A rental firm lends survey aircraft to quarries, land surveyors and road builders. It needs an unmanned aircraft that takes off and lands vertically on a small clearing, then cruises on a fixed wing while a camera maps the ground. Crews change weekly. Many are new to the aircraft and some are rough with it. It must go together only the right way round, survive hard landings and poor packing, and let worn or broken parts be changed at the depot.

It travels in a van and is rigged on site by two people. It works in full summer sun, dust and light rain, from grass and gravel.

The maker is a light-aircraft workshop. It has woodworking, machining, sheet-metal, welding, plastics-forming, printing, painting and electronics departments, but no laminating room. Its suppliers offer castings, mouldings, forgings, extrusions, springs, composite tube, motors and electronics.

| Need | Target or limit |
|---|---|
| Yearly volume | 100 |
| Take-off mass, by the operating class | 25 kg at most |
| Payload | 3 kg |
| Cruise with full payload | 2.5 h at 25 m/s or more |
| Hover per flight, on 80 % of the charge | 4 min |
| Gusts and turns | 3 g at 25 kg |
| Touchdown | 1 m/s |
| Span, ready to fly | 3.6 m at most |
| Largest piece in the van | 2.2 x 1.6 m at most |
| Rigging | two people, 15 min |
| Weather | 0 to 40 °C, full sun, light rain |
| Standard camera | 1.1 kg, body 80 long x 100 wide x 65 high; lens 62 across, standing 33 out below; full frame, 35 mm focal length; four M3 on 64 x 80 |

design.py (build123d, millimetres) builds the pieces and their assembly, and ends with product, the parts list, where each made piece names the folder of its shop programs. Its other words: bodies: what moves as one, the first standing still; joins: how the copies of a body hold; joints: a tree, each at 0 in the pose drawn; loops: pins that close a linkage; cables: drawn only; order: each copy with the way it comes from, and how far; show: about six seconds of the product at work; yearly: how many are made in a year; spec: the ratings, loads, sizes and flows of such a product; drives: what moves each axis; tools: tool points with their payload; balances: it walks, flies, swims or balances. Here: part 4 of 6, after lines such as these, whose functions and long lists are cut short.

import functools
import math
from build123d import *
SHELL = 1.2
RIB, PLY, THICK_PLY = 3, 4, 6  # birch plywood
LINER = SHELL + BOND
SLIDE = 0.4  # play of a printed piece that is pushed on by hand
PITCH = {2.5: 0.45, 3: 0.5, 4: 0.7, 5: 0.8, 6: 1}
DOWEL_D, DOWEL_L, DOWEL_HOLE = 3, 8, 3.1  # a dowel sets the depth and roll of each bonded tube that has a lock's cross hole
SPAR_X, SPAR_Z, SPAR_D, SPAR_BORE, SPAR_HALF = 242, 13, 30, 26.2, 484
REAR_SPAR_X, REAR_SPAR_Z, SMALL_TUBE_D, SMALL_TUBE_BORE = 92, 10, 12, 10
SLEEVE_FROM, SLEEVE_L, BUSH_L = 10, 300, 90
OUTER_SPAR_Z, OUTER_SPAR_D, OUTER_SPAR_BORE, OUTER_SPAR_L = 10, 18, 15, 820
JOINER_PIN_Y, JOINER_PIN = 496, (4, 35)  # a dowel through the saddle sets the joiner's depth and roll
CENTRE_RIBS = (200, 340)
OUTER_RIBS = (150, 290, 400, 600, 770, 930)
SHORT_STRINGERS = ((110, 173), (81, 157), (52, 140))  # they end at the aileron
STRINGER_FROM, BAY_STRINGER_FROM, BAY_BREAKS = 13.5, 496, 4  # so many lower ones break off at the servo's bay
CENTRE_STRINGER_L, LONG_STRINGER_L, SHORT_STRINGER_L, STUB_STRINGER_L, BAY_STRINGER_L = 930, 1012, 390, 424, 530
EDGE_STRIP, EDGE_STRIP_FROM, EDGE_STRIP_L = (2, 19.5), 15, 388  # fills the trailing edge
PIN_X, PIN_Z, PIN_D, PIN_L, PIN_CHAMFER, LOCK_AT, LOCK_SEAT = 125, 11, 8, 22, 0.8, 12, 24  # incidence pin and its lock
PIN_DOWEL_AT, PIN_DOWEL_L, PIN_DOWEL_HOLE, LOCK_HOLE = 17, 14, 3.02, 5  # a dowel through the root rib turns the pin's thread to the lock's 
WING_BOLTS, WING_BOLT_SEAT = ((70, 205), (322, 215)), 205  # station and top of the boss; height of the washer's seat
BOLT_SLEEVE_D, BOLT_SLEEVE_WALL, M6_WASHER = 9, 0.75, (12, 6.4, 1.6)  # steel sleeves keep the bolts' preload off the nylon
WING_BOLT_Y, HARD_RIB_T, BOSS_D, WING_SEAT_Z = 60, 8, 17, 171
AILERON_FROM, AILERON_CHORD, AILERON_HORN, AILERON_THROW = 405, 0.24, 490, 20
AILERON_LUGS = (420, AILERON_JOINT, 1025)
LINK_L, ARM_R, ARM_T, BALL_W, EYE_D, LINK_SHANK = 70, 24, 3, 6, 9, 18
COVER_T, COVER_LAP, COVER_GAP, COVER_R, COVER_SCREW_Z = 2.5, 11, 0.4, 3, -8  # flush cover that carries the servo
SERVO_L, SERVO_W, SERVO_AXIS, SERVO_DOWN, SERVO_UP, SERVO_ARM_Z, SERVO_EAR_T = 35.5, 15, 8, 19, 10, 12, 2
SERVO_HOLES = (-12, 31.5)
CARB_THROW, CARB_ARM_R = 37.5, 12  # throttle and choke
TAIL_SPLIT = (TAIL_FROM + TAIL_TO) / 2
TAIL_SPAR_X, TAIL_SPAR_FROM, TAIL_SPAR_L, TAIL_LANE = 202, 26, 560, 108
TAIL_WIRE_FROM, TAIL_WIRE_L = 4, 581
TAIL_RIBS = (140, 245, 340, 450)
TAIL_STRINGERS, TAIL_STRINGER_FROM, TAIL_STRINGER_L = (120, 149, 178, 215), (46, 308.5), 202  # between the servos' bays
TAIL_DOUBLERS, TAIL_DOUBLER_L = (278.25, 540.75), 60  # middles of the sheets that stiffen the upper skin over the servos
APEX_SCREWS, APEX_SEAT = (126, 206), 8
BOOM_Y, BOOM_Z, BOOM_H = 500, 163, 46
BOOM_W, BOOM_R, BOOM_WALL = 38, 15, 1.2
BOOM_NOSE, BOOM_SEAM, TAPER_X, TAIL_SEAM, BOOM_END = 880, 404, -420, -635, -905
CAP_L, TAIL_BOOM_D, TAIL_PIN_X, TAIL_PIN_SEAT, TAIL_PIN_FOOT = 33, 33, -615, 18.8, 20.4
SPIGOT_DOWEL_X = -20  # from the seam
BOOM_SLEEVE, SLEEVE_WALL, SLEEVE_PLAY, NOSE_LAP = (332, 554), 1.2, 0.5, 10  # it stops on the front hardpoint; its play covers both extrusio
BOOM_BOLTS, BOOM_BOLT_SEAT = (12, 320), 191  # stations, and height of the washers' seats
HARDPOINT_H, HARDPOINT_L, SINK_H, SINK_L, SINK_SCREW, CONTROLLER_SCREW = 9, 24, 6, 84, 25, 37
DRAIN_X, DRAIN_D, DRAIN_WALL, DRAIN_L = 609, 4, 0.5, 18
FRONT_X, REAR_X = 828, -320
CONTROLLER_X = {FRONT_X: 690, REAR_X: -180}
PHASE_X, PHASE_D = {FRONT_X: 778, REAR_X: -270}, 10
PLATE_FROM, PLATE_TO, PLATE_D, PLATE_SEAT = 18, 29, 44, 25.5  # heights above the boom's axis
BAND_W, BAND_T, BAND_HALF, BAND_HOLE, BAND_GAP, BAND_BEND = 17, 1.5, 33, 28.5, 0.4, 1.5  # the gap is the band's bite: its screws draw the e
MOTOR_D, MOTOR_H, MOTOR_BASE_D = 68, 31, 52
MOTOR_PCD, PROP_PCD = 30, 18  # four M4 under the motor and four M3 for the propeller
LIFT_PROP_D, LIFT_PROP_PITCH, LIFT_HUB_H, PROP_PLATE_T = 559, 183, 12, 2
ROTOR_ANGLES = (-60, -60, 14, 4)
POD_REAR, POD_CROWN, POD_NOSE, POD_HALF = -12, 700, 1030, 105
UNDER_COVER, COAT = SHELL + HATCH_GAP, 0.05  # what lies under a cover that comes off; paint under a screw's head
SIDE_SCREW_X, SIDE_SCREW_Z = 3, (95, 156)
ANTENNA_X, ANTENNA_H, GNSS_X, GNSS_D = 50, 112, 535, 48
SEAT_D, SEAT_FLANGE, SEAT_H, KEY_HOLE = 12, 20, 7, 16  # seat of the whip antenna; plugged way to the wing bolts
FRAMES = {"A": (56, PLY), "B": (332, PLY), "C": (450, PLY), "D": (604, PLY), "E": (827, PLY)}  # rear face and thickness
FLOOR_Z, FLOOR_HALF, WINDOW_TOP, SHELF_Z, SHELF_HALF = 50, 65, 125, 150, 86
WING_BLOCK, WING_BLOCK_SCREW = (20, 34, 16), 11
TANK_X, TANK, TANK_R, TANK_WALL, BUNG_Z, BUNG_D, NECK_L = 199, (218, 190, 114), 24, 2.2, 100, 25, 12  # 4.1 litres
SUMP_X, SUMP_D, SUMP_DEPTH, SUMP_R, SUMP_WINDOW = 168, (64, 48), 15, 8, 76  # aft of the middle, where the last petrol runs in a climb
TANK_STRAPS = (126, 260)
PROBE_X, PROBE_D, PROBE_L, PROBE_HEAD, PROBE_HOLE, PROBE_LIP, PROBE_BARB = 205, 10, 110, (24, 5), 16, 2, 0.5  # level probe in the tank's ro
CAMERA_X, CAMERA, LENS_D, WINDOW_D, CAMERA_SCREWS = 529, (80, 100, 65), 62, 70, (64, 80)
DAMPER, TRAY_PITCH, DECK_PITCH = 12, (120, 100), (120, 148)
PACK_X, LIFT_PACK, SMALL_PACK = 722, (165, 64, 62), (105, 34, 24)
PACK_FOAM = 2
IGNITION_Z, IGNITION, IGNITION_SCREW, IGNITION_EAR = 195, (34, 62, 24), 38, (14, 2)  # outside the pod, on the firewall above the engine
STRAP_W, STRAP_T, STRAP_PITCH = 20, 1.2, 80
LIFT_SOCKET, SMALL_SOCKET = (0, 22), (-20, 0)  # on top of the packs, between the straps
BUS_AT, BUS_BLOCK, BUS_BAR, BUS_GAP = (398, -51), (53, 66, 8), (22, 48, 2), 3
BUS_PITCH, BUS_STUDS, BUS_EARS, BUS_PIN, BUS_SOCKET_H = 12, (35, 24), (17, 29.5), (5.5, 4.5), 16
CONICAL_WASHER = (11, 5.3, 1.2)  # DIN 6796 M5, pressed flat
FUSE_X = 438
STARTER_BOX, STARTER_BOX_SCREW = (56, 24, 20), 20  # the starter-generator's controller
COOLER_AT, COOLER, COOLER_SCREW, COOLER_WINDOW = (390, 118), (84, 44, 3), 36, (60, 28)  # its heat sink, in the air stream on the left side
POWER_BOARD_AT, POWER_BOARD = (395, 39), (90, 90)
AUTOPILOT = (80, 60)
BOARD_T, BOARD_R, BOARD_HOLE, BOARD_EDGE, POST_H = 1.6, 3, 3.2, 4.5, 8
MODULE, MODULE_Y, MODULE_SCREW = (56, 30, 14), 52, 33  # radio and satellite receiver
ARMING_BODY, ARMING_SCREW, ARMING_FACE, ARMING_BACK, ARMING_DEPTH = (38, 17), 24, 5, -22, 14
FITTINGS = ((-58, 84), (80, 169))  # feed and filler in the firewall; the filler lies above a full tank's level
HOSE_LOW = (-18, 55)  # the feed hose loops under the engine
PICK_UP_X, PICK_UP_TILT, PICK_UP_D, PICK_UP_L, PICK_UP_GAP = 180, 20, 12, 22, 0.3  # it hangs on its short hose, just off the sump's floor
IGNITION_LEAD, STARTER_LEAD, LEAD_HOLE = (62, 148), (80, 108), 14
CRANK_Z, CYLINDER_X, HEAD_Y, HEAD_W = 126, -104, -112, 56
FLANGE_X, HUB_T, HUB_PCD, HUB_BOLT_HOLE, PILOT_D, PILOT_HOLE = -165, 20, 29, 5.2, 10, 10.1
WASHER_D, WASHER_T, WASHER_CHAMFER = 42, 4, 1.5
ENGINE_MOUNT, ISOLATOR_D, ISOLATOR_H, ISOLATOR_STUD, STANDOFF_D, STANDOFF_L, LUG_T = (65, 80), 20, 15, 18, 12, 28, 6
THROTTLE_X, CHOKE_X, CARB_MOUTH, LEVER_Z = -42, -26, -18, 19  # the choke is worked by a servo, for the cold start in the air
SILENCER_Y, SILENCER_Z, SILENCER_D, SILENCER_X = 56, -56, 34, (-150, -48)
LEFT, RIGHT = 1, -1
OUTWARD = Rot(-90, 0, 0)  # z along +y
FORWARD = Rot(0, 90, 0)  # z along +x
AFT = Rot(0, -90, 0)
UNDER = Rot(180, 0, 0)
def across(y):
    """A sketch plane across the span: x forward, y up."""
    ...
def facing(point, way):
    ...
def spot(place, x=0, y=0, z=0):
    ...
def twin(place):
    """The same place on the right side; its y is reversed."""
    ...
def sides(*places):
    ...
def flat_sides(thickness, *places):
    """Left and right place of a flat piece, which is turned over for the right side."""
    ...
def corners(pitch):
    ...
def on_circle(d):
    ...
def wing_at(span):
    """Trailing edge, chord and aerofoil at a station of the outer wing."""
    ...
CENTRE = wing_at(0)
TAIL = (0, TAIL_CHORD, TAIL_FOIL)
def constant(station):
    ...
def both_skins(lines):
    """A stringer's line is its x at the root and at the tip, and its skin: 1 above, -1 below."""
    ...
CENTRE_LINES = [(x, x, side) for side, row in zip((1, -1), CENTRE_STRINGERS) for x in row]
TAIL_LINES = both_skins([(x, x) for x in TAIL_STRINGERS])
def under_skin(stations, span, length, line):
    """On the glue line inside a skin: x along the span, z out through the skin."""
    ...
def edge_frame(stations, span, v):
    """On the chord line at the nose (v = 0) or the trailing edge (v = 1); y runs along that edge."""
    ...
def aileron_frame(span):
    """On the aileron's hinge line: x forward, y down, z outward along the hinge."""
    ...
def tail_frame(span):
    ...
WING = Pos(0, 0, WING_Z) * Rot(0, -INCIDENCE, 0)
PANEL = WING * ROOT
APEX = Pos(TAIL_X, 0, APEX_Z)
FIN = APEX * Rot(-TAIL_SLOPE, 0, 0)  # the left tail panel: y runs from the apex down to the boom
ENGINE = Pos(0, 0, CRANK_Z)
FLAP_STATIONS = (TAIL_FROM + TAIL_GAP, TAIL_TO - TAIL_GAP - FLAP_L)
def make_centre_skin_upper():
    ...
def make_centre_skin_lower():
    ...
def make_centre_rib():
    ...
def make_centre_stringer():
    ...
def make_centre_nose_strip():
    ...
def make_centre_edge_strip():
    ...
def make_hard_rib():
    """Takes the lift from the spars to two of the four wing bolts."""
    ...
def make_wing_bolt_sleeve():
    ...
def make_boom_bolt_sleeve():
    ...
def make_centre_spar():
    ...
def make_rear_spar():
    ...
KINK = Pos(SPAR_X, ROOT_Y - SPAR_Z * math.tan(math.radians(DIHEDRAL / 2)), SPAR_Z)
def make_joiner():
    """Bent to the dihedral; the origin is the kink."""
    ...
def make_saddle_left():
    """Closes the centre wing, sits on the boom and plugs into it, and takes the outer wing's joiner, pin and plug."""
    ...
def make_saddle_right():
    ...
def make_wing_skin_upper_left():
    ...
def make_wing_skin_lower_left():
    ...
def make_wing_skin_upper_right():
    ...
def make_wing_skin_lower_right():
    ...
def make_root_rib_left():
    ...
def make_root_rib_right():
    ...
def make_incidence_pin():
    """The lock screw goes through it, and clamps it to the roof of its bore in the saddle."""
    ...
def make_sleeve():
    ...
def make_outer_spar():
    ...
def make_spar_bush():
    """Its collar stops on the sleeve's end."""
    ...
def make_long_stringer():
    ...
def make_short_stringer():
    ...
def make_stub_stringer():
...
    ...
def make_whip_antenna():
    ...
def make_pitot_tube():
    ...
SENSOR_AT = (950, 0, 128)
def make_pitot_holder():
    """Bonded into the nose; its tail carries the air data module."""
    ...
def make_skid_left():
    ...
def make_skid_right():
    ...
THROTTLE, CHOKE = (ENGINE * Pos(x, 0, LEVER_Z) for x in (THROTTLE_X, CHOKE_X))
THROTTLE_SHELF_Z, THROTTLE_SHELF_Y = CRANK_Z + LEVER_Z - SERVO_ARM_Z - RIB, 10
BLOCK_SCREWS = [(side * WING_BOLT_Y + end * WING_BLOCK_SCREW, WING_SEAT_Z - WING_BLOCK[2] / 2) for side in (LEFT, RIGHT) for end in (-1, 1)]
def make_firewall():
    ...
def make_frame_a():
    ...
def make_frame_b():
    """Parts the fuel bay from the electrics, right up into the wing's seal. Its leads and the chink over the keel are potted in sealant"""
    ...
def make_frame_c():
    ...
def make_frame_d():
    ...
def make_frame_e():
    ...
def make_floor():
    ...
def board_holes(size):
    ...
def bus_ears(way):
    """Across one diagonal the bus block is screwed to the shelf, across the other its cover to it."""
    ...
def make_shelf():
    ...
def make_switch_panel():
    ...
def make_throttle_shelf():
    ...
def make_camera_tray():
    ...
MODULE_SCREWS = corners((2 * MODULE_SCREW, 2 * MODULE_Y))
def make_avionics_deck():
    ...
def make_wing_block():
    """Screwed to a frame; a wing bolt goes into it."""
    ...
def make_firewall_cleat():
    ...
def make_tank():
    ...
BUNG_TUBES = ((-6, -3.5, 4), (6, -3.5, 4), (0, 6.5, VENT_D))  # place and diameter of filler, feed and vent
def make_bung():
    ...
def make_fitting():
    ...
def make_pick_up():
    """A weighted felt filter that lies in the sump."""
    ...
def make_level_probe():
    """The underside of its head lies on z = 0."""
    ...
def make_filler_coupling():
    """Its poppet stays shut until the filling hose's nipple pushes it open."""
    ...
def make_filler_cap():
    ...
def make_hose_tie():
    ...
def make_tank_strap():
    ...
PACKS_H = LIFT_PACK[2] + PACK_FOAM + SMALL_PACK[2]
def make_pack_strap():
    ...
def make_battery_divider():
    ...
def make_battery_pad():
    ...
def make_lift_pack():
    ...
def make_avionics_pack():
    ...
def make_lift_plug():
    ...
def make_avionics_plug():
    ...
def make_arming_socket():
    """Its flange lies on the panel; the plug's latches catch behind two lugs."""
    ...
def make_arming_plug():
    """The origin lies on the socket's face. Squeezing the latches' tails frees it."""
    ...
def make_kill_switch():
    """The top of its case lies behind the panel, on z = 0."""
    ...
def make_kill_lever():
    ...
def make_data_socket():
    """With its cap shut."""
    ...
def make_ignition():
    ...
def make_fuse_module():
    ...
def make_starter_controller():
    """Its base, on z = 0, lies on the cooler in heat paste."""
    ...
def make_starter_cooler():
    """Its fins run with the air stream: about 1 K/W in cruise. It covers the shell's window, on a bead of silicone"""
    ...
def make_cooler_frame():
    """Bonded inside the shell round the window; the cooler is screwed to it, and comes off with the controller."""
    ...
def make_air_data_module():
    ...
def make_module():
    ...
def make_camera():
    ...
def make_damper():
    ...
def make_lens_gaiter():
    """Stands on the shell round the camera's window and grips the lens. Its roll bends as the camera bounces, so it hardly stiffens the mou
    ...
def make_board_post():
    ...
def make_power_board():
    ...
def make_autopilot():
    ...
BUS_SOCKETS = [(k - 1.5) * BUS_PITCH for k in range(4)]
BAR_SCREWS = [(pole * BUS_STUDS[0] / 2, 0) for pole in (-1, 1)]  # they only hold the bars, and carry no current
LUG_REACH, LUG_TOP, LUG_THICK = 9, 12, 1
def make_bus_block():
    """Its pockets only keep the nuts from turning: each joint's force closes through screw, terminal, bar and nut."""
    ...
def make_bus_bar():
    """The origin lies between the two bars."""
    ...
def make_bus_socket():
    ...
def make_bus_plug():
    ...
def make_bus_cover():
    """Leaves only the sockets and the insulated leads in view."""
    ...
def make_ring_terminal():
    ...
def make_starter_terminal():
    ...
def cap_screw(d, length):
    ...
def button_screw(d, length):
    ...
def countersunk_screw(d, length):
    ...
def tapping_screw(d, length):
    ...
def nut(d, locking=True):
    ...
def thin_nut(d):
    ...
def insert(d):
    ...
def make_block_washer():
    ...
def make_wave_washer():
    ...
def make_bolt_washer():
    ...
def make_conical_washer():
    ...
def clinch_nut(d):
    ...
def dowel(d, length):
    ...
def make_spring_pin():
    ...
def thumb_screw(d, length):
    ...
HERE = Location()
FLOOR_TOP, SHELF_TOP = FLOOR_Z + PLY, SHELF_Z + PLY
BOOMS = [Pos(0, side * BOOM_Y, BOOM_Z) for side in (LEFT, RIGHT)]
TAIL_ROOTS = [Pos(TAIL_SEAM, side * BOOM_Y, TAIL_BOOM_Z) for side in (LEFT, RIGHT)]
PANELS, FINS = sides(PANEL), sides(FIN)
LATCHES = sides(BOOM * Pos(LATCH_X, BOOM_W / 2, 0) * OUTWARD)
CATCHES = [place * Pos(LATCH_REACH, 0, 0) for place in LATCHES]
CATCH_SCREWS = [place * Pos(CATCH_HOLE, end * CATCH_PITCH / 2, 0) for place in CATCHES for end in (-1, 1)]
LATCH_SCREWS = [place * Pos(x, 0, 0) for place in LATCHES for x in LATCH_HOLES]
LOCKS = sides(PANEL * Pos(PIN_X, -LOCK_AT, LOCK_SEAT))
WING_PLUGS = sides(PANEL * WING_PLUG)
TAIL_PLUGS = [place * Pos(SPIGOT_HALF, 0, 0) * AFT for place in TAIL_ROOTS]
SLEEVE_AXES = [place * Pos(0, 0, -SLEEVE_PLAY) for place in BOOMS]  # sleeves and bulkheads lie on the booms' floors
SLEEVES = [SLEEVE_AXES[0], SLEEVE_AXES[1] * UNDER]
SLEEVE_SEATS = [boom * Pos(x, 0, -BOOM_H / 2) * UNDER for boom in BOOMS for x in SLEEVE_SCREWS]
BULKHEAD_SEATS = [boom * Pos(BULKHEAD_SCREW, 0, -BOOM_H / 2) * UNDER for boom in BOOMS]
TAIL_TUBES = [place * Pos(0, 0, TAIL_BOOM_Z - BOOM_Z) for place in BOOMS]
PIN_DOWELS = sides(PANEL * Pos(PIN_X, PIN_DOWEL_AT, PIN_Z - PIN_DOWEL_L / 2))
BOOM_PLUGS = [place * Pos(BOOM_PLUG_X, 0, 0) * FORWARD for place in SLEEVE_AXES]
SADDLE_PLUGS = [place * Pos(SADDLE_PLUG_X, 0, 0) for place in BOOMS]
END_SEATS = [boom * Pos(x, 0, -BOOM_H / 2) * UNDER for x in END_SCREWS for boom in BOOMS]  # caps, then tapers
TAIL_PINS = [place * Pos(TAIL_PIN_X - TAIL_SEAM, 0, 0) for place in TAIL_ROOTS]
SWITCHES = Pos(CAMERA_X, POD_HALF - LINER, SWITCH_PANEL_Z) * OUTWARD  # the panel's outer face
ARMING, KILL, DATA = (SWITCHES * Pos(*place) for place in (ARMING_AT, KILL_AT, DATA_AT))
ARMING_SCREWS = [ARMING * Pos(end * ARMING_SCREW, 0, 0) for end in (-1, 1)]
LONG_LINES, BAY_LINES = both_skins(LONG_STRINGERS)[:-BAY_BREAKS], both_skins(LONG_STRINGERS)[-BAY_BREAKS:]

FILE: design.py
STRINGERS = {
    "Centre stringer": [WING * under_skin(constant(CENTRE), -CENTRE_STRINGER_L / 2, CENTRE_STRINGER_L, line) for line in CENTRE_LINES],
    **{name: sides(*(PANEL * under_skin(wing_at, span, length, line) for line in lines)) for name, span, length, lines in (
        ("Long stringer", STRINGER_FROM, LONG_STRINGER_L, LONG_LINES), ("Short stringer", STRINGER_FROM, SHORT_STRINGER_L, both_skins(SHORT_STRINGERS)),
        ("Stub stringer", STRINGER_FROM, STUB_STRINGER_L, BAY_LINES), ("Bay stringer", BAY_STRINGER_FROM, BAY_STRINGER_L, BAY_LINES))},
    "Tail stringer": sides(*(FIN * under_skin(constant(TAIL), span, TAIL_STRINGER_L, line) for line in TAIL_LINES for span in TAIL_STRINGER_FROM))}
WING_NOSES = sides(PANEL * edge_frame(wing_at, STRINGER_FROM, 0))
TAIL_NOSES = sides(FIN * edge_frame(constant(TAIL), TAIL_SPLIT, 0))

# Rotors 1 to 4: front left, front right, rear left, rear right
ROTOR_X = (FRONT_X, FRONT_X, REAR_X, REAR_X)
MOUNTS = [boom * Pos(x, 0, 0) for x, boom in zip(ROTOR_X, BOOMS * 2)]
MOTORS = [place * Pos(0, 0, PLATE_TO) for place in MOUNTS]
BELLS = [place * Rot(0, 0, angle) for place, angle in zip(MOTORS, ROTOR_ANGLES)]
PROPELLERS = [place * Pos(0, 0, MOTOR_H + LIFT_HUB_H / 2) for place in BELLS]
PROP_PLATES = [place * Pos(0, 0, LIFT_HUB_H / 2) for place in PROPELLERS]
SINKS = [boom * Pos(CONTROLLER_X[x], 0, BOOM_WALL - BOOM_H / 2) for x, boom in zip(ROTOR_X, BOOMS * 2)]
CONTROLLERS = [place * Pos(0, 0, SINK_H) for place in SINKS]
GROMMETS = [boom * Pos(PHASE_X[x], 0, BOOM_H / 2) for x, boom in zip(ROTOR_X, BOOMS * 2)]

# Links 1 to 8: ailerons, upper and lower ruddervators (left, right), throttle, choke. hand: the side of y on which the arm stands
LINKS = [*sides(PANEL * AILERON_LINK, *(FIN * link for link in TAIL_LINKS)), THROTTLE, CHOKE]
HANDS, REACHES = (1, -1) * 3 + (-1, 1), (ARM_R,) * 6 + (CARB_ARM_R,) * 2
SERVOS = [link * Pos(LINK_L, 0, -SERVO_ARM_Z) for link in LINKS[:6]] + [link * Pos(LINK_L, 0, -SERVO_ARM_Z) * Rot(0, 0, 90) for link in LINKS[6:]]
COVER_SCREWS = [  # rear and front screw of links 1 to 6
    twin(base * place) if side == RIGHT else base * place
    for base, stations, link in ((PANEL, wing_at, AILERON_LINK), *((FIN, constant(TAIL), link) for link in TAIL_LINKS))
    for side in (LEFT, RIGHT) for place in cover_screws(stations, link)]
SERVO_EARS = [servo * Pos(x, 0, 0) for servo in SERVOS for x in SERVO_HOLES]
ARMS = [link * Pos(LINK_L, 0, 0) * Rot(0, 0, 90 - 90 * hand) for link, hand in zip(LINKS, HANDS)]
EYES = [link * Pos(x, hand * reach, ARM_T + BALL_W / 2) * Rot(0, 0, turn) for link, hand, reach in zip(LINKS, HANDS, REACHES) for x, turn in ((0, 0), (LINK_L, 180))]

PUSHER = ENGINE * Pos(FLANGE_X - HUB_T / 2, 0, 0) * FORWARD * Rot(0, 0, 90)
PUSHER_WASHER = ENGINE * Pos(FLANGE_X - HUB_T, 0, 0) * AFT
ISOLATORS = [ENGINE * Pos(POD_REAR, y, z) * AFT for y, z in corners(ENGINE_MOUNT)]
WING_BLOCKS = [Pos(x, y, WING_SEAT_Z - WING_BLOCK[2] / 2) for x, y in WING_BOLT_PLACES]
WING_SEATS = [Pos(x, y, WING_BOLT_SEAT) for x, y in WING_BOLT_PLACES]
BOOM_SEATS = [Pos(x, side * BOOM_Y, BOOM_BOLT_SEAT) for x in BOOM_BOLTS for side in (LEFT, RIGHT)]
CLEATS = [place for z in SIDE_SCREW_Z for place in sides(Pos(SIDE_SCREW_X, POD_HALF - SHELL, z) * OUTWARD)]
TRAY = Pos(CAMERA_X, 0, FLOOR_TOP + DAMPER)
DECK = Pos(CAMERA_X, 0, SHELF_TOP + DAMPER)
DAMPERS = [place * Pos(x, y, -DAMPER) for place, pitch in ((TRAY, TRAY_PITCH), (DECK, DECK_PITCH)) for x, y in corners(pitch)]
BOARDS = [Pos(*POWER_BOARD_AT, SHELF_TOP + POST_H), DECK * Pos(0, 0, PLY + POST_H)]
POSTS = [place * Pos(x, y, -POST_H) for place, size in zip(BOARDS, (POWER_BOARD, AUTOPILOT)) for x, y in board_holes(size)]
BUS = Pos(*BUS_AT, SHELF_TOP)
BUS_TOP = BUS * Pos(0, 0, BUS_BLOCK[2])
BUS_BARS = [BUS_TOP * Rot(0, 0, turn) for turn in (180, 0)]  # minus, plus
BUS_OUTLETS = [BUS_TOP * Pos(0, BUS_SOCKETS[k], BUS_BAR[2]) for k in (3, 0, 2, 1)]  # rotors 1 to 4
BUS_PLUGS = [place * Pos(0, 0, BUS_SOCKET_H) for place in BUS_OUTLETS]
TERMINALS = [  # minus and plus of the packs, then of the starter
    BUS_TOP * Pos(pole * BUS_STUDS[0] / 2, end * BUS_STUDS[1] / 2, BUS_BAR[2]) * Rot(0, 0, 90 * end) for end in (1, -1) for pole in (-1, 1)]
LIFT_PACKS = [Pos(PACK_X, side * (LIFT_PACK[1] + PACK_FOAM) / 2, FLOOR_TOP) * Rot(0, 0, 90 - 90 * side) for side in (LEFT, RIGHT)]
SMALL_PACKS = [Pos(PACK_X, side * (SMALL_PACK[1] + PACK_FOAM) / 2, FLOOR_TOP + LIFT_PACK[2] + PACK_FOAM) for side in (LEFT, RIGHT)]
LIFT_PLUGS = [place * Pos(*LIFT_SOCKET, LIFT_PACK[2]) for place in LIFT_PACKS]
SMALL_PLUGS = [place * Pos(*SMALL_SOCKET, SMALL_PACK[2]) for place in SMALL_PACKS]
FUSE = Pos(FUSE_X, BUS_AT[1], SHELF_TOP)
COOLER_SEAT = Pos(COOLER_AT[0], POD_HALF, COOLER_AT[1]) * OUTWARD
COOLER_SCREWS, STARTER_BOX_SCREWS = ([COOLER_SEAT * Pos(end * x, 0, 0) for end in (-1, 1)] for x in (COOLER_SCREW, STARTER_BOX_SCREW))
STARTER_CONTROLLER = COOLER_SEAT * UNDER
IGNITION_SEAT = Pos(POD_REAR, 0, IGNITION_Z) * AFT
IGNITION_SCREWS = [IGNITION_SEAT * Pos(0, side * IGNITION_SCREW, 0) for side in (LEFT, RIGHT)]
BLOCK_SEATS = [facing((x, y, z), (way, 0, 0)) for x, way in ((FRAMES["A"][0], -1), (sum(FRAMES["B"]), 1)) for y, z in BLOCK_SCREWS]
FEED, FILLER = (Pos(POD_REAR, y, z) * AFT for y, z in FITTINGS)
PICK_UP_Z = FLOOR_TOP - SUMP_DEPTH + TANK_WALL + PICK_UP_GAP + PICK_UP_D / 2 * math.cos(math.radians(PICK_UP_TILT))
PICK_UP = Pos(PICK_UP_X, -BUNG_TUBES[1][0], PICK_UP_Z) * Rot(0, PICK_UP_TILT, 0) * FORWARD * Pos(0, 0, -PICK_UP_L)
PROBE = Pos(PROBE_X, 0, FLOOR_TOP + TANK[2])
FUEL_INLET = spot(ENGINE, THROTTLE_X, 10, -24)
BUNG = Pos(TANK_X - TANK[0] / 2 - NECK_L, 0, BUNG_Z) * Plane((0, 0, 0), x_dir=(0, -1, 0), z_dir=(-1, 0, 0)).location


def at(piece, places):
    return [place * piece for place in places]


def each(places, *offsets):
    return [place * offset for place in places for offset in offsets]


def holes(points, z):
    return [Pos(x, y, z) for x, y in points]


def rib_place(base, span):
    return base * across(span + RIB).location


def frame_place(x):
    return Plane.YZ.offset(x).location


if __name__ == "__main__":
    assembly = Compound(children=[
        HERE * make_pod_shell_left(),  # Pod shell left-1
        HERE * make_pod_shell_right(),  # Pod shell right-1
        HERE * make_keel_tape_rear(),  # Keel tape rear-1
        HERE * make_keel_tape_front(),  # Keel tape front-1
        HERE * make_nose_tape(),  # Nose tape-1
        HERE * make_sill_seal_left(),  # Sill seal left-1
        HERE * make_sill_seal_right(),  # Sill seal right-1
        HERE * make_arch_seal_rear(),  # Arch seal rear-1
        HERE * make_arch_seal_front(),  # Arch seal front-1
        HERE * make_bay_seal(),  # Bay seal-1
        HERE * make_edge_seal(),  # Edge seal-1
        frame_place(POD_REAR) * make_firewall(),  # Firewall-1
        frame_place(FRAMES["A"][0]) * make_frame_a(),  # Frame A-1
        frame_place(FRAMES["B"][0]) * make_frame_b(),  # Frame B-1
        frame_place(FRAMES["C"][0]) * make_frame_c(),  # Frame C-1
        frame_place(FRAMES["D"][0]) * make_frame_d(),  # Frame D-1
        frame_place(FRAMES["E"][0]) * make_frame_e(),  # Frame E-1
        Pos(0, 0, FLOOR_Z) * make_floor(),  # Floor-1
        Pos(0, 0, SHELF_Z) * make_shelf(),  # Shelf-1
        Pos(0, 0, THROTTLE_SHELF_Z) * make_throttle_shelf(),  # Throttle shelf-1
        *at(make_wing_block(), WING_BLOCKS),  # Wing block
        *at(make_block_washer(), BLOCK_SEATS),  # Block washer
        *at(cap_screw(4, 16), each(BLOCK_SEATS, Pos(0, 0, 0.8))),  # Block screw
        *at(make_firewall_cleat(), CLEATS),  # Firewall cleat
        *at(insert(3), CLEATS),  # Cleat insert
        *at(button_screw(3, 8), each(CLEATS, Pos(0, 0, SHELL))),  # Side screw
        HERE * make_skid_left(),  # Skid left-1
        HERE * make_skid_right(),  # Skid right-1
        HERE * make_pitot_holder(),  # Pitot holder-1
        pitot_place() * make_pitot_tube(),  # Pitot tube-1
        Pos(SENSOR_AT) * make_air_data_module(),  # Air data module-1
        HERE * make_hatch_bar_rear(),  # Hatch bar rear-1
        HERE * make_hatch_bar_front(),  # Hatch bar front-1
        *at(insert(3), each(hatch_screws(), Pos(0, 0, -SHELL - 0.3))),  # Hatch insert
        HERE * make_hatch(),  # Hatch-1
        *at(thumb_screw(3, 8), each(hatch_screws(), Pos(0, 0, COAT))),  # Hatch screw
        HERE * make_antenna_plinth(),  # Antenna plinth-1
        GNSS_PLACE * Pos(0, 0, 1.2) * make_gnss_antenna(),  # Satellite antenna-1
        HERE * make_fairing(),  # Fairing-1
        *at(make_fairing_plug(), key_holes()),  # Fairing plug
        HERE * make_antenna_seat(),  # Antenna seat-1
        Pos(ANTENNA_X, 0, ANTENNA_Z) * make_whip_antenna(),  # Whip antenna-1
        Pos(ANTENNA_X, 0, ANTENNA_Z - SEAT_H) * UNDER * nut(6, False),  # Antenna nut-1

        Pos(TANK_X, 0, FLOOR_TOP) * make_tank(),  # Tank-1
        BUNG * make_bung(),  # Tank bung-1
        PROBE * make_probe_grommet(),  # Probe grommet-1
        PROBE * Pos(0, 0, PROBE_LIP) * make_level_probe(),  # Level probe-1
        *at(make_tank_strap(), [Pos(x, 0, FLOOR_TOP) for x in TANK_STRAPS]),  # Tank strap
        FEED * make_fitting(),  # Fuel fitting-1
        FILLER * make_filler_coupling(),  # Filler coupling-1
        FILLER * Pos(0, 0, -THICK_PLY) * UNDER * thin_nut(8),  # Filler nut-1
        Pos(FUEL_INLET.X, *HOSE_LOW) * OUTWARD * Rot(0, 0, 90) * make_hose_tie(),  # Hose tie-1
        FILLER * Pos(0, 0, 3) * make_filler_cap(),  # Filler cap-1
        PICK_UP * make_pick_up(),  # Fuel pick-up-1
        *at(make_firewall_grommet(), [Pos(POD_REAR, y, z) * AFT for y, z in (IGNITION_LEAD, STARTER_LEAD)]),  # Firewall grommet
        IGNITION_SEAT * make_ignition(),  # Ignition unit-1
        *at(make_block_washer(), each(IGNITION_SCREWS, Pos(0, 0, -THICK_PLY) * UNDER)),  # Ignition washer
        *at(button_screw(4, 16), each(IGNITION_SCREWS, Pos(0, 0, -THICK_PLY - 0.8) * UNDER)),  # Ignition screw
        *at(nut(4), each(IGNITION_SCREWS, Pos(0, 0, IGNITION_EAR[1]))),  # Ignition nut
        *at(make_lift_pack(), LIFT_PACKS),  # Lift battery
        *at(make_avionics_pack(), SMALL_PACKS),  # Avionics battery
        Pos(PACK_X, PACK_FOAM / 2, FLOOR_TOP + PACKS_H / 2) * Rot(90, 0, 0) * make_battery_divider(),  # Battery divider-1
        *at(make_battery_pad(), each(SMALL_PACKS, Pos(0, 0, -PACK_FOAM))),  # Battery pad
        *at(make_lift_plug(), LIFT_PLUGS),  # Lift battery plug
        *at(make_avionics_plug(), SMALL_PLUGS),  # Avionics battery plug
        *at(make_pack_strap(), [Pos(PACK_X + end * STRAP_PITCH / 2, 0, FLOOR_TOP) for end in (-1, 1)]),  # Battery strap
        SWITCHES * Pos(0, 0, -RIB) * make_switch_panel(),  # Switch panel-1
        ARMING * make_arming_socket(),  # Arming socket-1
        *at(button_screw(3, 10), each(ARMING_SCREWS, Pos(0, 0, 2))),  # Arming screw
        *at(nut(3), each(ARMING_SCREWS, Pos(0, 0, -RIB) * UNDER)),  # Arming nut
        ARMING * Pos(0, 0, ARMING_FACE) * make_arming_plug(),  # Arming plug-1
        KILL * Pos(0, 0, -RIB) * make_kill_switch(),  # Kill switch-1
        KILL * Pos(0, 0, -RIB) * make_kill_lever(),  # Kill switch lever-1
        KILL * thin_nut(6),  # Kill switch nut-1
        DATA * make_data_socket(),  # Data socket-1
        DATA * Pos(0, 0, -RIB) * UNDER * thin_nut(12),  # Data socket nut-1
        FUSE * make_fuse_module(),  # Fuse module-1
        STARTER_CONTROLLER * make_starter_controller(),  # Starter controller-1
        COOLER_SEAT * make_starter_cooler(),  # Starter cooler-1
        *at(cap_screw(3, 8), each(STARTER_BOX_SCREWS, Pos(0, 0, COOLER[2]))),  # Starter controller screw
        COOLER_SEAT * Pos(0, 0, -LINER) * make_cooler_frame(),  # Cooler frame-1
        *at(insert(3), each(COOLER_SCREWS, Pos(0, 0, -LINER))),  # Cooler insert
        *at(cap_screw(3, 10), each(COOLER_SCREWS, Pos(0, 0, COOLER[2]))),  # Cooler screw
        BUS * make_bus_block(),  # Bus block-1
        *at(cap_screw(3, 16), each([BUS_TOP], *holes(bus_ears(1), 0))),  # Bus block screw
        *at(nut(3), [BUS * Pos(x, y, -PLY) * UNDER for x, y in bus_ears(1)]),  # Bus block nut
        *at(insert(3), each([BUS_TOP], *holes(BAR_SCREWS, 0))),  # Bus insert
        *at(cap_screw(3, 6), each([BUS_TOP], *holes(BAR_SCREWS, BUS_BAR[2]))),  # Bus bar screw
        *at(nut(5, False), each([BUS_TOP * UNDER], *holes(corners(BUS_STUDS), 0))),  # Terminal nut
        *at(make_bus_bar(), BUS_BARS),  # Bus bar
        *at(make_bus_socket(), BUS_OUTLETS),  # Bus socket
        *at(make_bus_plug(), BUS_PLUGS),  # Bus plug
        BUS_TOP * make_bus_cover(),  # Bus cover-1
        *at(tapping_screw(2.9, 9.5), each([BUS_TOP], *holes(bus_ears(-1), 2))),  # Bus cover screw
        *at(make_ring_terminal(), TERMINALS[:2]),  # Ring terminal
        *at(make_starter_terminal(), TERMINALS[2:]),  # Starter terminal
        *at(make_conical_washer(), each(TERMINALS, Pos(0, 0, LUG_THICK))),  # Terminal washer
        *at(cap_screw(5, 10), each(TERMINALS, Pos(0, 0, LUG_THICK + CONICAL_WASHER[2]))),  # Terminal screw
        BOARDS[0] * make_power_board(),  # Power board-1
        BOARDS[1] * make_autopilot(),  # Autopilot-1
        *at(make_board_post(), POSTS),  # Board post
        *at(nut(3), each(POSTS, Pos(0, 0, -PLY) * UNDER)),  # Post nut
        *at(cap_screw(3, 6), each(POSTS, Pos(0, 0, POST_H + BOARD_T))),  # Board screw
        *at(make_damper(), DAMPERS[:4]),  # Damper
        *at(make_damper(), DAMPERS[4:]),  # Deck damper
        *at(nut(3), each(DAMPERS, Pos(0, 0, -PLY) * UNDER)),  # Damper nut
        *at(cap_screw(3, 8), each(DAMPERS, Pos(0, 0, DAMPER + PLY))),  # Damper screw
        TRAY * make_camera_tray(),  # Camera tray-1
        TRAY * Pos(0, 0, PLY) * make_camera(),  # Camera-1
        Pos(CAMERA_X, 0, 0) * make_lens_gaiter(),  # Lens gaiter-1
        *at(cap_screw(3, 10), [TRAY * Pos(x, y, 0) * UNDER for x, y in corners(CAMERA_SCREWS)]),  # Camera screw
        DECK * make_avionics_deck(),  # Avionics deck-1
        DECK * Pos(0, -MODULE_Y, PLY) * make_module(),  # Radio modem-1
        DECK * Pos(0, MODULE_Y, PLY) * make_module(),  # Satellite receiver-1
        *at(cap_screw(3, 12), each([DECK], *holes(MODULE_SCREWS, PLY + 2))),  # Module screw
        *at(nut(3), [DECK * Pos(x, y, 0) * UNDER for x, y in MODULE_SCREWS]),  # Module nut

        *at(make_isolator(), ISOLATORS),  # Engine isolator
        *at(make_bolt_washer(), each(ISOLATORS, Pos(0, 0, -THICK_PLY) * UNDER)),  # Isolator washer
        *at(nut(6), each(ISOLATORS, Pos(0, 0, -THICK_PLY - M6_WASHER[2]) * UNDER)),  # Isolator nut
        *at(make_engine_standoff(), each(ISOLATORS, Pos(0, 0, ISOLATOR_H))),  # Engine standoff
        *at(cap_screw(6, 14), each(ISOLATORS, Pos(0, 0, ISOLATOR_H + STANDOFF_L + LUG_T))),  # Engine screw
        ENGINE * make_engine(),  # Engine-1
        ENGINE * make_crankshaft(),  # Crankshaft-1
        *at(make_crank_bearing(), [ENGINE * Pos(x, 0, 0) * FORWARD for x in CRANK_BEARINGS]),  # Crank bearing
        ENGINE * make_starter(),  # Starter-1
        ENGINE * make_crank_sensor(),  # Crank sensor-1
        ENGINE * make_carburettor(),  # Carburettor-1
        THROTTLE * Rot(0, 0, 180) * make_butterfly_lever(),  # Throttle lever-1
        CHOKE * make_butterfly_lever(),  # Choke lever-1
        ENGINE * make_silencer(),  # Silencer-1
        ENGINE * Pos(SILENCER_X[0] + 14, SILENCER_Y, SILENCER_Z) * AFT * make_silencer_cap(),  # Silencer outlet-1
        ENGINE * Pos(CYLINDER_X, HEAD_Y, 0) * Rot(90, 0, 0) * make_plug_cap(),  # Spark plug cap-1
        PUSHER * make_pusher(),  # Pusher-1
        PUSHER_WASHER * make_pusher_washer(),  # Pusher washer-1
        *at(cap_screw(5, 35), each([PUSHER_WASHER], *holes(on_circle(HUB_PCD), WASHER_T))),  # Pusher bolt

        WING * make_centre_skin_upper(),  # Centre skin upper-1
        WING * make_centre_skin_lower(),  # Centre skin lower-1
        WING * Pos(SPAR_X, -SPAR_HALF, SPAR_Z) * OUTWARD * make_centre_spar(),  # Centre spar-1
        WING * Pos(REAR_SPAR_X, -SPAR_HALF, REAR_SPAR_Z) * OUTWARD * make_rear_spar(),  # Rear spar-1

        *at(make_hard_rib(), [WING * Pos(0, side * WING_BOLT_Y, 0) for side in (LEFT, RIGHT)]),  # Hard rib
        *at(make_centre_rib(), flat_sides(RIB, *(rib_place(WING, y) for y in CENTRE_RIBS))),  # Centre rib
        *at(make_centre_stringer(), STRINGERS["Centre stringer"]),  # Centre stringer
        WING * edge_frame(constant(CENTRE), -CENTRE_STRINGER_L / 2, 0) * make_centre_nose_strip(),  # Centre nose strip-1
        WING * make_centre_edge_strip(),  # Centre edge strip-1
        WING * make_saddle_left(),  # Saddle left-1
        WING * make_saddle_right(),  # Saddle right-1
        *at(make_joiner(), [WING * KINK, twin(WING * KINK) * Rot(0, 0, 180)]),  # Wing joiner
        *at(make_socket(), WING_PLUGS),  # Wing socket
        *at(dowel(*JOINER_PIN), sides(WING * Pos(SPAR_X - JOINER_PIN[1] / 2, JOINER_PIN_Y, SPAR_Z) * FORWARD)),  # Joiner dowel
        *at(make_saddle_socket(), SADDLE_PLUGS),  # Saddle socket
        *at(make_block_washer(), LOCKS),  # Lock washer
        *at(make_wave_washer(), each(LOCKS, Pos(0, 0, 0.8))),  # Lock spring washer
        *at(cap_screw(4, 16), each(LOCKS, Pos(0, 0, 1.3))),  # Lock screw
        *at(make_wing_bolt_sleeve(), each(WING_SEATS, UNDER)),  # Wing bolt sleeve
        *at(make_bolt_washer(), WING_SEATS),  # Wing bolt washer
        *at(cap_screw(6, 50), each(WING_SEATS, Pos(0, 0, M6_WASHER[2]))),  # Wing bolt

        PANELS[0] * make_wing_skin_upper_left(),  # Wing skin upper left-1
        PANELS[0] * make_wing_skin_lower_left(),  # Wing skin lower left-1
        PANELS[1] * make_wing_skin_upper_right(),  # Wing skin upper right-1
        PANELS[1] * make_wing_skin_lower_right(),  # Wing skin lower right-1
        PANELS[0] * make_root_rib_left(),  # Root rib left-1
        PANELS[1] * make_root_rib_right(),  # Root rib right-1
        *at(make_incidence_pin(), sides(PANEL * Pos(PIN_X, 0, PIN_Z) * OUTWARD)),  # Incidence pin
        *at(dowel(DOWEL_D, PIN_DOWEL_L), PIN_DOWELS),  # Incidence dowel
        *at(make_plug(), WING_PLUGS),  # Wing plug
        *at(make_sleeve(), sides(PANEL * Pos(SPAR_X, SLEEVE_FROM, SPAR_Z) * OUTWARD)),  # Joiner sleeve
        *at(make_spar_bush(), sides(PANEL * Pos(SPAR_X, SLEEVE_FROM + SLEEVE_L - BUSH_L, SPAR_Z) * OUTWARD * Rot(0, 0, 90))),  # Spar bush
        *at(make_outer_spar(), sides(PANEL * Pos(SPAR_X, SLEEVE_FROM + SLEEVE_L - BUSH_L, OUTER_SPAR_Z) * OUTWARD)),  # Outer spar
        *at(make_wing_rib_1(), flat_sides(RIB, rib_place(PANEL, OUTER_RIBS[0]))),  # Wing rib 1
        *at(make_wing_rib_2(), flat_sides(RIB, rib_place(PANEL, OUTER_RIBS[1]))),  # Wing rib 2
        *at(make_wing_rib_3(), flat_sides(RIB, rib_place(PANEL, OUTER_RIBS[2]))),  # Wing rib 3
        *at(make_wing_rib_4(), flat_sides(RIB, rib_place(PANEL, OUTER_RIBS[3]))),  # Wing rib 4
        *at(make_wing_rib_5(), flat_sides(RIB, rib_place(PANEL, OUTER_RIBS[4]))),  # Wing rib 5
        *at(make_wing_rib_6(), flat_sides(RIB, rib_place(PANEL, OUTER_RIBS[5]))),  # Wing rib 6
        *at(make_long_stringer(), STRINGERS["Long stringer"]),  # Long stringer
        *at(make_short_stringer(), STRINGERS["Short stringer"]),  # Short stringer
        *at(make_stub_stringer(), STRINGERS["Stub stringer"]),  # Stub stringer
        *at(make_bay_stringer(), STRINGERS["Bay stringer"]),  # Bay stringer
        WING_NOSES[0] * make_wing_nose_strip_left(),  # Wing nose strip left-1
        WING_NOSES[1] * make_wing_nose_strip_right(),  # Wing nose strip right-1
        *at(make_wing_edge_strip(), sides(PANEL * edge_frame(wing_at, EDGE_STRIP_FROM + EDGE_STRIP_L / 2, 1))),  # Wing edge strip
        LINKS[0] * make_aileron_servo_bay_left(),  # Aileron servo bay left-1
        LINKS[1] * make_aileron_servo_bay_right(),  # Aileron servo bay right-1
        LINKS[0] * make_aileron_servo_cover_left(),  # Aileron servo cover left-1
        LINKS[1] * make_aileron_servo_cover_right(),  # Aileron servo cover right-1
        *at(make_aileron_web(), flat_sides(RIB, PANEL * aileron_frame(AILERON_FROM) * WEB_PLACE)),  # Aileron web
        *at(make_hinge_lug(), [place * Pos(0, 0, -RIB / 2) for place in sides(*(PANEL * aileron_frame(span) for span in AILERON_LUGS), FIN * tail_frame(TAIL_SPLIT))]),  # Hinge lug
        *at(make_aileron_wire(), sides(PANEL * aileron_frame(AILERON_FROM + 6))),  # Aileron hinge wire
        PANELS[0] * make_aileron_inner_left(),  # Aileron inner left-1
        PANELS[0] * make_aileron_outer_left(),  # Aileron outer left-1
        PANELS[1] * make_aileron_inner_right(),  # Aileron inner right-1
        PANELS[1] * make_aileron_outer_right(),  # Aileron outer right-1
        PANELS[0] * make_wing_tip_left(),  # Wing tip left-1
        PANELS[1] * make_wing_tip_right(),  # Wing tip right-1

        *at(make_tail_skin_upper(), [FINS[0], FINS[1] * Pos(0, -2 * TAIL_SPLIT, 0)]),  # Tail skin upper
        FINS[0] * make_tail_skin_lower_left(),  # Tail skin lower left-1
        FINS[1] * make_tail_skin_lower_right(),  # Tail skin lower right-1
        *at(make_tail_spar(), sides(FIN * Pos(TAIL_SPAR_X, TAIL_SPAR_FROM, 0) * OUTWARD)),  # Tail spar
        *at(make_tail_rib(), flat_sides(RIB, *(rib_place(FIN, span) for span in TAIL_RIBS))),  # Tail rib
        *at(make_tail_stringer(), STRINGERS["Tail stringer"]),  # Tail stringer
        *at(make_tail_nose_strip(), each(TAIL_NOSES, Pos(0, -TAIL_STRIP_L / 2, 0))),  # Tail nose strip
        *at(make_tail_doubler(), sides(*(FIN * Pos(0, span, 0) for span in TAIL_DOUBLERS))),  # Tail doubler
        *at(make_tail_servo_bay_left(), LINKS[2:6:2]),  # Tail servo bay left
        *at(make_tail_servo_bay_right(), LINKS[3:6:2]),  # Tail servo bay right
        *at(make_tail_servo_cover_left(), LINKS[2:6:2]),  # Tail servo cover left
        *at(make_tail_servo_cover_right(), LINKS[3:6:2]),  # Tail servo cover right
        *at(make_tail_web(), sides(FIN * tail_frame(TAIL_SPLIT) * WEB_PLACE)),  # Tail web
        *at(make_tail_wire(), sides(FIN * tail_frame(TAIL_WIRE_FROM))),  # Tail hinge wire
        *at(make_ruddervator(), sides(*(FIN * tail_frame(span) for span in FLAP_STATIONS))),  # Ruddervator
        FINS[0] * make_apex_left(),  # Apex left-1
        FINS[1] * make_apex_right(),  # Apex right-1
        *at(insert(4), [APEX * Pos(x, 0, 0) * Rot(90, 0, 0) for x in APEX_SCREWS]),  # Apex insert
        *at(cap_screw(4, 14), [APEX * Pos(x, -APEX_SEAT, 0) * Rot(90, 0, 0) for x in APEX_SCREWS]),  # Apex screw
        TAIL_ROOTS[0] * make_tail_root_left(),  # Tail root left-1
        TAIL_ROOTS[1] * make_tail_root_right(),  # Tail root right-1
        *at(make_tail_spigot(), TAIL_ROOTS),  # Tail spigot
        *at(dowel(DOWEL_D, DOWEL_L), each(TAIL_ROOTS, Pos(SPIGOT_DOWEL_X, 0, 0.2 - TAIL_BOOM_D / 2))),  # Spigot dowel
        *at(make_plug(), TAIL_PLUGS),  # Tail plug
        *at(make_plug_bush(), TAIL_ROOTS),  # Plug bush
        *at(make_socket(), TAIL_PLUGS),  # Tail socket
        *at(make_socket_bush(), TAIL_TUBES),  # Socket bush
        *at(insert(4), each(TAIL_PINS, UNDER * Pos(0, 0, TAIL_PIN_FOOT))),  # Tail lock insert
        *at(thumb_screw(4, 45), each(TAIL_PINS, Pos(0, 0, TAIL_PIN_SEAT))),  # Tail lock screw

        *at(make_servo(), SERVOS),  # Servo
        *at(make_servo_arm(), ARMS[:6]),  # Servo arm
        *at(make_short_servo_arm(), ARMS[6:]),  # Short servo arm
        *at(button_screw(2.5, 8), each(SERVO_EARS, Pos(0, 0, SERVO_EAR_T))),  # Servo screw
        *at(nut(2.5, False), each(SERVO_EARS, Pos(0, 0, -RIB) * UNDER)),  # Servo nut
        *at(insert(3), each(COVER_SCREWS, Pos(0, 0, -COVER_T - 0.2))),  # Cover insert
        *at(countersunk_screw(3, 8), COVER_SCREWS),  # Cover screw
        *at(make_horn(), flat_sides(ARM_T, *LINKS[:6:2])),  # Horn
        *at(make_ball_link(), EYES),  # Ball link
        *at(make_link_ball(), EYES),  # Link ball
        *at(make_pushrod(), each(EYES[::2], Pos((LINK_L + PUSHROD_L) / 2, 0, 0) * FORWARD)),  # Pushrod
        *at(nut(3, False), each(EYES, Pos(LINK_SHANK, 0, 0) * FORWARD * Rot(0, 0, 90))),  # Pushrod nut
        *at(button_screw(3, 10), each(EYES, Pos(0, 0, BALL_W / 2))),  # Link screw

        BOOMS[0] * make_main_boom_left(),  # Main boom left-1
        BOOMS[1] * make_main_boom_right(),  # Main boom right-1
        BOOMS[0] * make_front_boom_left(),  # Front boom left-1
        BOOMS[1] * make_front_boom_right(),  # Front boom right-1
        *at(make_boom_taper(), BOOMS),  # Boom taper
        *at(make_tail_tube(), TAIL_TUBES),  # Tail tube
        *at(dowel(DOWEL_D, DOWEL_L), each(BOOMS, Pos(TUBE_DOWEL_X, 0, -END_FLOOR - 0.2) * UNDER)),  # Tube dowel
        *at(make_boom_sleeve(), SLEEVES),  # Boom sleeve
        *at(make_sleeve_nose(), each(SLEEVES, Pos(BOOM_SLEEVE[1], 0, 0))),  # Sleeve nose
        *at(clinch_nut(4), each(SLEEVE_SEATS, Pos(0, 0, -BOOM_WALL - SLEEVE_WALL) * UNDER)),  # Sleeve nut
        *at(button_screw(4, 6), SLEEVE_SEATS),  # Sleeve screw
        *at(make_boom_bulkhead(), each(SLEEVE_AXES, Pos(BOOM_PLUG_X, 0, 0))),  # Boom bulkhead
        *at(insert(3), each(BULKHEAD_SEATS, Pos(0, 0, -BOOM_WALL))),  # Bulkhead insert
        *at(button_screw(3, 8), BULKHEAD_SEATS),  # Bulkhead screw
        *at(make_power_socket(), BOOM_PLUGS),  # Boom socket
        *at(make_power_plug(), BOOM_PLUGS),  # Boom plug
        *at(make_saddle_plug(), SADDLE_PLUGS),  # Saddle plug
        *at(make_boom_cap(), each(BOOMS, Pos(BOOM_NOSE, 0, 0))),  # Boom cap
        *at(insert(3), each(END_SEATS, Pos(0, 0, -BOOM_WALL - SLIDE / 2))),  # Boom end insert
        *at(button_screw(3, 8), END_SEATS),  # Boom end screw
        *at(make_boom_hardpoint(), [boom * Pos(x, 0, BOOM_H / 2 - BOOM_WALL) * UNDER for x in BOOM_BOLTS for boom in BOOMS]),  # Boom hardpoint
        *at(make_boom_bolt_sleeve(), each(BOOM_SEATS, UNDER)),  # Boom bolt sleeve
        *at(make_bolt_washer(), BOOM_SEATS),  # Boom bolt washer
        *at(cap_screw(6, 16), each(BOOM_SEATS, Pos(0, 0, M6_WASHER[2]))),  # Boom bolt
        *at(make_drain_tube(), each(BOOMS, Pos(DRAIN_X, 0, 2 - BOOM_H / 2) * UNDER)),  # Drain tube
        *at(make_latch_base(), LATCHES),  # Latch base
        *at(make_latch_lever(), LATCHES),  # Latch lever
        *at(button_screw(2.5, 5), each(LATCH_SCREWS, Pos(0, 0, 0.8))),  # Latch screw
        *at(clinch_nut(2.5), each(LATCH_SCREWS, Pos(0, 0, -BOOM_WALL) * UNDER)),  # Latch nut
        *at(make_catch_plate(), CATCHES),  # Catch plate
        *at(button_screw(2.5, 5), each(CATCH_SCREWS, Pos(0, 0, 0.8))),  # Catch screw
        *at(nut(2.5, False), each(CATCH_SCREWS, Pos(0, 0, -BOOM_WALL) * UNDER)),  # Catch nut
        *at(make_controller_sink(), SINKS),  # Controller sink
        *at(make_controller(), CONTROLLERS),  # Motor controller
        *at(cap_screw(3, 6), each(CONTROLLERS, Pos(-CONTROLLER_SCREW, 0, 2), Pos(CONTROLLER_SCREW, 0, 2))),  # Controller screw
        *at(button_screw(3, 6), each(SINKS, Pos(-SINK_SCREW, 0, -BOOM_WALL) * UNDER, Pos(SINK_SCREW, 0, -BOOM_WALL) * UNDER)),  # Sink screw
        *at(make_boom_grommet(), GROMMETS),  # Boom grommet

        *at(make_motor_plate(), MOUNTS),  # Motor plate
        *at(make_spring_pin(), each(MOUNTS, Pos(0, 0, PLATE_TO - SPRING_PIN_L))),  # Plate pin
        *at(make_motor_band(), MOUNTS),  # Motor band
        *at(cap_screw(3, 10), [mount * Pos(0, side * BAND_HOLE, PLATE_FROM - BAND_GAP - BAND_T) * UNDER for mount in MOUNTS for side in (LEFT, RIGHT)]),  # Band screw
        *at(button_screw(4, 8), [mount * Pos(x, y, PLATE_SEAT) * UNDER for mount in MOUNTS for x, y in on_circle(MOTOR_PCD)]),  # Motor screw
        *at(make_motor_base(), MOTORS),  # Motor base
        *at(make_motor_stator(), MOTORS),  # Motor stator
        *at(make_motor_bearing(), each(MOTORS, *(Pos(0, 0, z) for z in MOTOR_BEARINGS))),  # Motor bearing
        *at(make_motor_bell(), BELLS),  # Motor bell
        *at(make_lift_propeller_cw(), PROPELLERS[::3]),  # Lift propeller CW
        *at(make_lift_propeller_ccw(), PROPELLERS[1:3]),  # Lift propeller CCW
        *at(make_propeller_plate(), PROP_PLATES),  # Propeller plate
        *at(button_screw(3, 18), each(PROP_PLATES, *holes(on_circle(PROP_PCD), PROP_PLATE_T))),  # Propeller screw
    ])


# ---------------------------------------------------------------- product

WHITE, BLACK = "white paint", "black plastic"  # the paint is two-pack polyurethane, which keeps petrol off the polycarbonate


def made(material, finish, *names, **more):
    return {name: {"folder": name.lower().replace(" ", "_"), "material": material, "finish": finish, **more} for name in names}


def standard(size, *names, **more):
    return {name: {"bought": size, **more} for name in names}


def unit(name, material, finish, grams, *threads):
    return {"bought": name, "material": material, "finish": finish, "grams": grams, **({"threads": list(threads)} if threads else {})}


def thread(d, start, end, male=False, pitch=None):
    return {"male": male, "d": d, "pitch": pitch or PITCH[d], "from": list(start), "to": list(end)}


def handed(*names):
    return [f"{name} {side}" for name in names for side in ("left", "right")]


MOTOR = "brushless outrunner motor 6215, 180 KV, 44.4 V, 60 A, 2.5 kW"
PETROL = "petrol motor, single-cylinder two-stroke 50 cc, 3.5 kW, with choke carburettor, silencer, geared starter-generator 44.4 V 15 A and crank angle sensor"
SERVO = "digital flat servo 15 mm, sealed, steel gears, 12 V (9 to 14), 2 N m and 1.7 A stalled, 25-tooth spline, with aluminium arm"
LATCH = "toggle latch 40 x 15, wire bail, pierced lever, stainless, 200 N"
BALL_LINK = "ball link M3, nylon, with brass ball"
KILL_SWITCH = "toggle switch M6, on-off, SPST, 3 A, sealed"
SPONGE = "closed-cell sponge strip {} x {}, NBR, self-adhesive, 207 long"
SEAL, TAPE = "T-profile seal 10 x 1, EPDM, self-adhesive, {} long", "glass fibre tape 25 mm, laid in epoxy, {} long"
STEEL, SOFT = {"finish": "blackened steel"}, {"flexible": True}

pieces = {
    **made("PC", WHITE, *handed("Pod shell", "Wing skin upper", "Wing skin lower", "Tail skin lower"), "Hatch", "Fairing", "Centre skin upper", "Centre skin lower", "Tail skin upper"),
    **made("PC", "clear", *handed("Wing nose strip"), "Centre nose strip", "Tail nose strip", "Tail doubler"),
    **made("spruce", "spruce", *STRINGERS, "Centre edge strip", "Wing edge strip"),
    **made("PA12", WHITE, *handed("Saddle", "Aileron inner", "Aileron outer", "Wing tip", "Apex", "Tail root", "Aileron servo cover", "Tail servo cover"),
           "Antenna seat", "Ruddervator", "Boom taper"),
    **made("PA12", "#b01e32 paint", "Boom cap"),
    **made("PA12", "black paint", "Antenna plinth"),
    **made("PA12", "light grey plastic", *handed("Root rib", "Aileron servo bay", "Tail servo bay"),
           "Hard rib", "Spar bush", "Sleeve nose", "Socket bush", "Boom bulkhead", "Firewall cleat", "Pitot holder", "Hatch bar rear", "Hatch bar front", "Bus block", "Bus cover",
           "Cooler frame", "Plug bush"),
    **made("plywood", "black paint", "Firewall"),
    **made("plywood", WHITE, "Switch panel"),
    **made("plywood", "plywood", *(f"Frame {name}" for name in FRAMES), "Floor", "Shelf", "Throttle shelf", "Camera tray", "Avionics deck", "Centre rib",
           *(f"Wing rib {k + 1}" for k in range(len(OUTER_RIBS))), "Aileron web", "Tail rib", "Tail web"),
    **made("phenolic laminate", BLACK, "Hinge lug"),
    **made("foam", "black foam", *handed("Skid"), "Battery divider", "Battery pad"),
    **made("HDPE", "white plastic", "Tank"),
    **made("aluminium 6063-T6", WHITE, *handed("Main boom", "Front boom")),
    **made("aluminium 6063-T6", "aluminium", "Boom hardpoint", "Controller sink", "Boom sleeve"),
    **made("aluminium 6063-T6", "black anodised", "Starter cooler"),
    **made("aluminium 6061-T6", "aluminium", "Wing block", "Tail spigot", "Tail tube", "Motor plate", "Engine standoff", "Pusher washer"),
    **made("aluminium 6061-T6", "dark grey anodised", "Wing joiner"),  # hard anodised, which insulates it from the carbon tubes
    **made("aluminium 6061-T6", "black anodised", "Horn", "Propeller plate"),
    **made("stainless steel 304", "stainless steel", "Motor band", "Aileron hinge wire", "Tail hinge wire", "Drain tube", "Wing bolt sleeve", "Boom bolt sleeve"),
    **made("stainless steel 303", "stainless steel", "Incidence pin", threads=[thread(4, (0, -PIN_D / 2, -LOCK_AT), (0, PIN_D / 2, -LOCK_AT))]),
    **made("copper", "tin", "Bus bar"),
    **made("FR4", "green plastic", "Power board", "Autopilot"),

    "Centre spar": unit("carbon fibre tube 30 x 26.2, telescopic, roll-wrapped on an inner glass ply, 968 long", "carbon fibre", BLACK, 264),
    "Rear spar": unit("carbon fibre tube 12 x 10, roll-wrapped, 968 long", "carbon fibre", BLACK, 52),
    "Joiner sleeve": unit("carbon fibre tube 30 x 26.2, telescopic, roll-wrapped on an inner glass ply, 300 long", "carbon fibre", BLACK, 82),
    "Outer spar": unit("carbon fibre tube 18 x 15, roll-wrapped, 820 long", "carbon fibre", BLACK, 99),
    "Tail spar": unit("carbon fibre tube 12 x 10, roll-wrapped, 560 long", "carbon fibre", BLACK, 30),
    "Motor base": unit(MOTOR, "aluminium 7075", "black anodised", 42, *(thread(4, (x, y, 0), (x, y, 6)) for x, y in on_circle(MOTOR_PCD))),
    "Motor stator": unit(MOTOR, "copper on silicon steel", "copper", 190),
    "Motor bearing": unit(MOTOR, "bearing steel", "steel", 4),
    "Motor bell": unit(MOTOR, "aluminium and steel", "black anodised", 115, *(thread(3, (x, y, MOTOR_H), (x, y, MOTOR_H - 5)) for x, y in on_circle(PROP_PCD))),
    "Lift propeller CW": unit("carbon propeller 22 x 7.2 inch, clockwise", "carbon fibre", BLACK, 62),
    "Lift propeller CCW": unit("carbon propeller 22 x 7.2 inch, counter-clockwise", "carbon fibre", BLACK, 62),
    "Pusher": unit("beech pusher propeller 18 x 10 inch, varnished, balanced, rated 9500 rpm, drilled for four M5 on 29", "beech", "beech", 90),
    "Motor controller": unit("brushless speed controller 80 A, 44.4 V, potted in an aluminium case", "aluminium", "black anodised", 75),
    "Engine": unit(PETROL, "aluminium", "aluminium", 860),
    "Crankshaft": unit(PETROL, "steel", "steel", 390, *(thread(5, (FLANGE_X, y, z), (FLANGE_X + 13, y, z)) for y, z in on_circle(HUB_PCD))),
    "Crank bearing": unit(PETROL, "bearing steel", "steel", 30),
    "Starter": unit(PETROL, "aluminium and steel", "black anodised", 150),
    "Crank sensor": unit(PETROL, "aluminium", "black anodised", 6),
    "Starter controller": unit("starter-generator controller 30 A, 44.4 V, fused, with propeller parking and a 12.8 V 10 A output, cooled through its base", "aluminium",
                               "black anodised", 75, *(thread(3, (end * STARTER_BOX_SCREW, 0, 0), (end * STARTER_BOX_SCREW, 0, 7)) for end in (-1, 1))),
    "Carburettor": unit(PETROL, "aluminium", "dark grey paint", 105),
    **{name: unit(PETROL, "brass", "steel", 7, thread(3, (0, CARB_ARM_R, ARM_T), (0, CARB_ARM_R, 0))) for name in ("Throttle lever", "Choke lever")},
    "Silencer": unit(PETROL, "aluminium", "aluminium", 150),
    "Silencer outlet": unit(PETROL, "aluminium", "black anodised", 15),
    "Spark plug cap": unit(PETROL, "steel", "steel", 35),
    "Engine isolator": unit("rubber buffer mount 20 x 15 M6, two studs 18 mm, chloroprene", "steel and bonded elastomer", "black rubber", 20,
                            thread(6, (0, 0, 0), (0, 0, -ISOLATOR_STUD), True), thread(6, (0, 0, ISOLATOR_H), (0, 0, ISOLATOR_H + ISOLATOR_STUD), True)),
    **{name: unit(f"silicone gel buffer mount 12 x 12 M3, {rate} N/mm, stud and tapped hole", "steel and bonded elastomer", "black rubber", 4,
                  thread(3, (0, 0, 0), (0, 0, -10), True), thread(3, (0, 0, DAMPER), (0, 0, DAMPER - 5)))
       for name, rate in (("Damper", 5), ("Deck damper", 0.5))},
    "Ignition unit": unit("electronic ignition unit 12 V (6 to 14) 0.5 A, shielded, potted, with two ears and a 5 V tacho output", "aluminium", "black anodised", 125),
    "Servo": unit(SERVO, "aluminium", "black anodised", 38),
    "Servo arm": unit(SERVO, "aluminium", "black anodised", 4, thread(3, (0, ARM_R, ARM_T), (0, ARM_R, 0))),
    "Short servo arm": unit(SERVO, "aluminium", "black anodised", 3, thread(3, (0, CARB_ARM_R, ARM_T), (0, CARB_ARM_R, 0))),
    "Ball link": unit(BALL_LINK, "PA6", BLACK, 0.6, thread(3, (LINK_SHANK, 0, 0), (7, 0, 0))),
    "Link ball": unit(BALL_LINK, "brass", "brass", 0.7),
    "Latch base": unit(LATCH, "stainless steel", "stainless steel", 2),
    "Latch lever": unit(LATCH, "stainless steel", "stainless steel", 3.6),
    "Catch plate": unit("catch plate for toggle latch 40, stainless", "stainless steel", "stainless steel", 1.2),
    "Boom grommet": unit("rubber grommet for a 10 mm hole, 10 x 7, 1.5 mm panel", "rubber", "black rubber", 0.68) | SOFT,
    "Firewall grommet": unit("rubber grommet for a 14 mm hole, 14 x 11.5, 6 mm panel, chloroprene", "rubber", "black rubber", 0.8) | SOFT,
    "Lens gaiter": unit("moulded rolled gaiter for a 62 mm lens, silicone 40 Shore A, 0.5 thick", "rubber", "black rubber", 3.5) | SOFT,
    "Probe grommet": unit("top-hat fuel tank grommet for a 16 mm hole and a 10 mm stem, 2.2 mm wall, NBR", "rubber NBR", "black rubber", 1.6) | SOFT,
    **{name: unit("round connector plug 20 mm with two flats, keyed, blind-mate, 7 floating pins, 5 A", "PBT", BLACK, 10) for name in ("Wing plug", "Tail plug")},
    **{name: unit("round connector socket 20 mm with two flats, keyed, blind-mate, 7 floating pins, 5 A", "PBT", BLACK, 10) for name in ("Wing socket", "Tail socket")},
    "Boom plug": unit("round connector plug 25 mm with two flats, keyed, blind-mate, 2 floating pins of 5 mm for 80 A and 2 for signals", "PBT", BLACK, 20),
    "Boom socket": unit("round connector socket 25 mm with two flats, keyed, blind-mate, 2 floating pins of 5 mm for 80 A and 2 for signals", "PBT", BLACK, 20),
    "Saddle plug": unit("drawer connector plug 42 x 18, blind-mate, 4 floating pins of 5 mm for 80 A and 10 for 5 A, with two cable necks", "PBT", BLACK, 22),
    "Saddle socket": unit("drawer connector socket 42 x 18, blind-mate, 4 floating pins of 5 mm for 80 A and 10 for 5 A, side entry", "PBT", BLACK, 22),
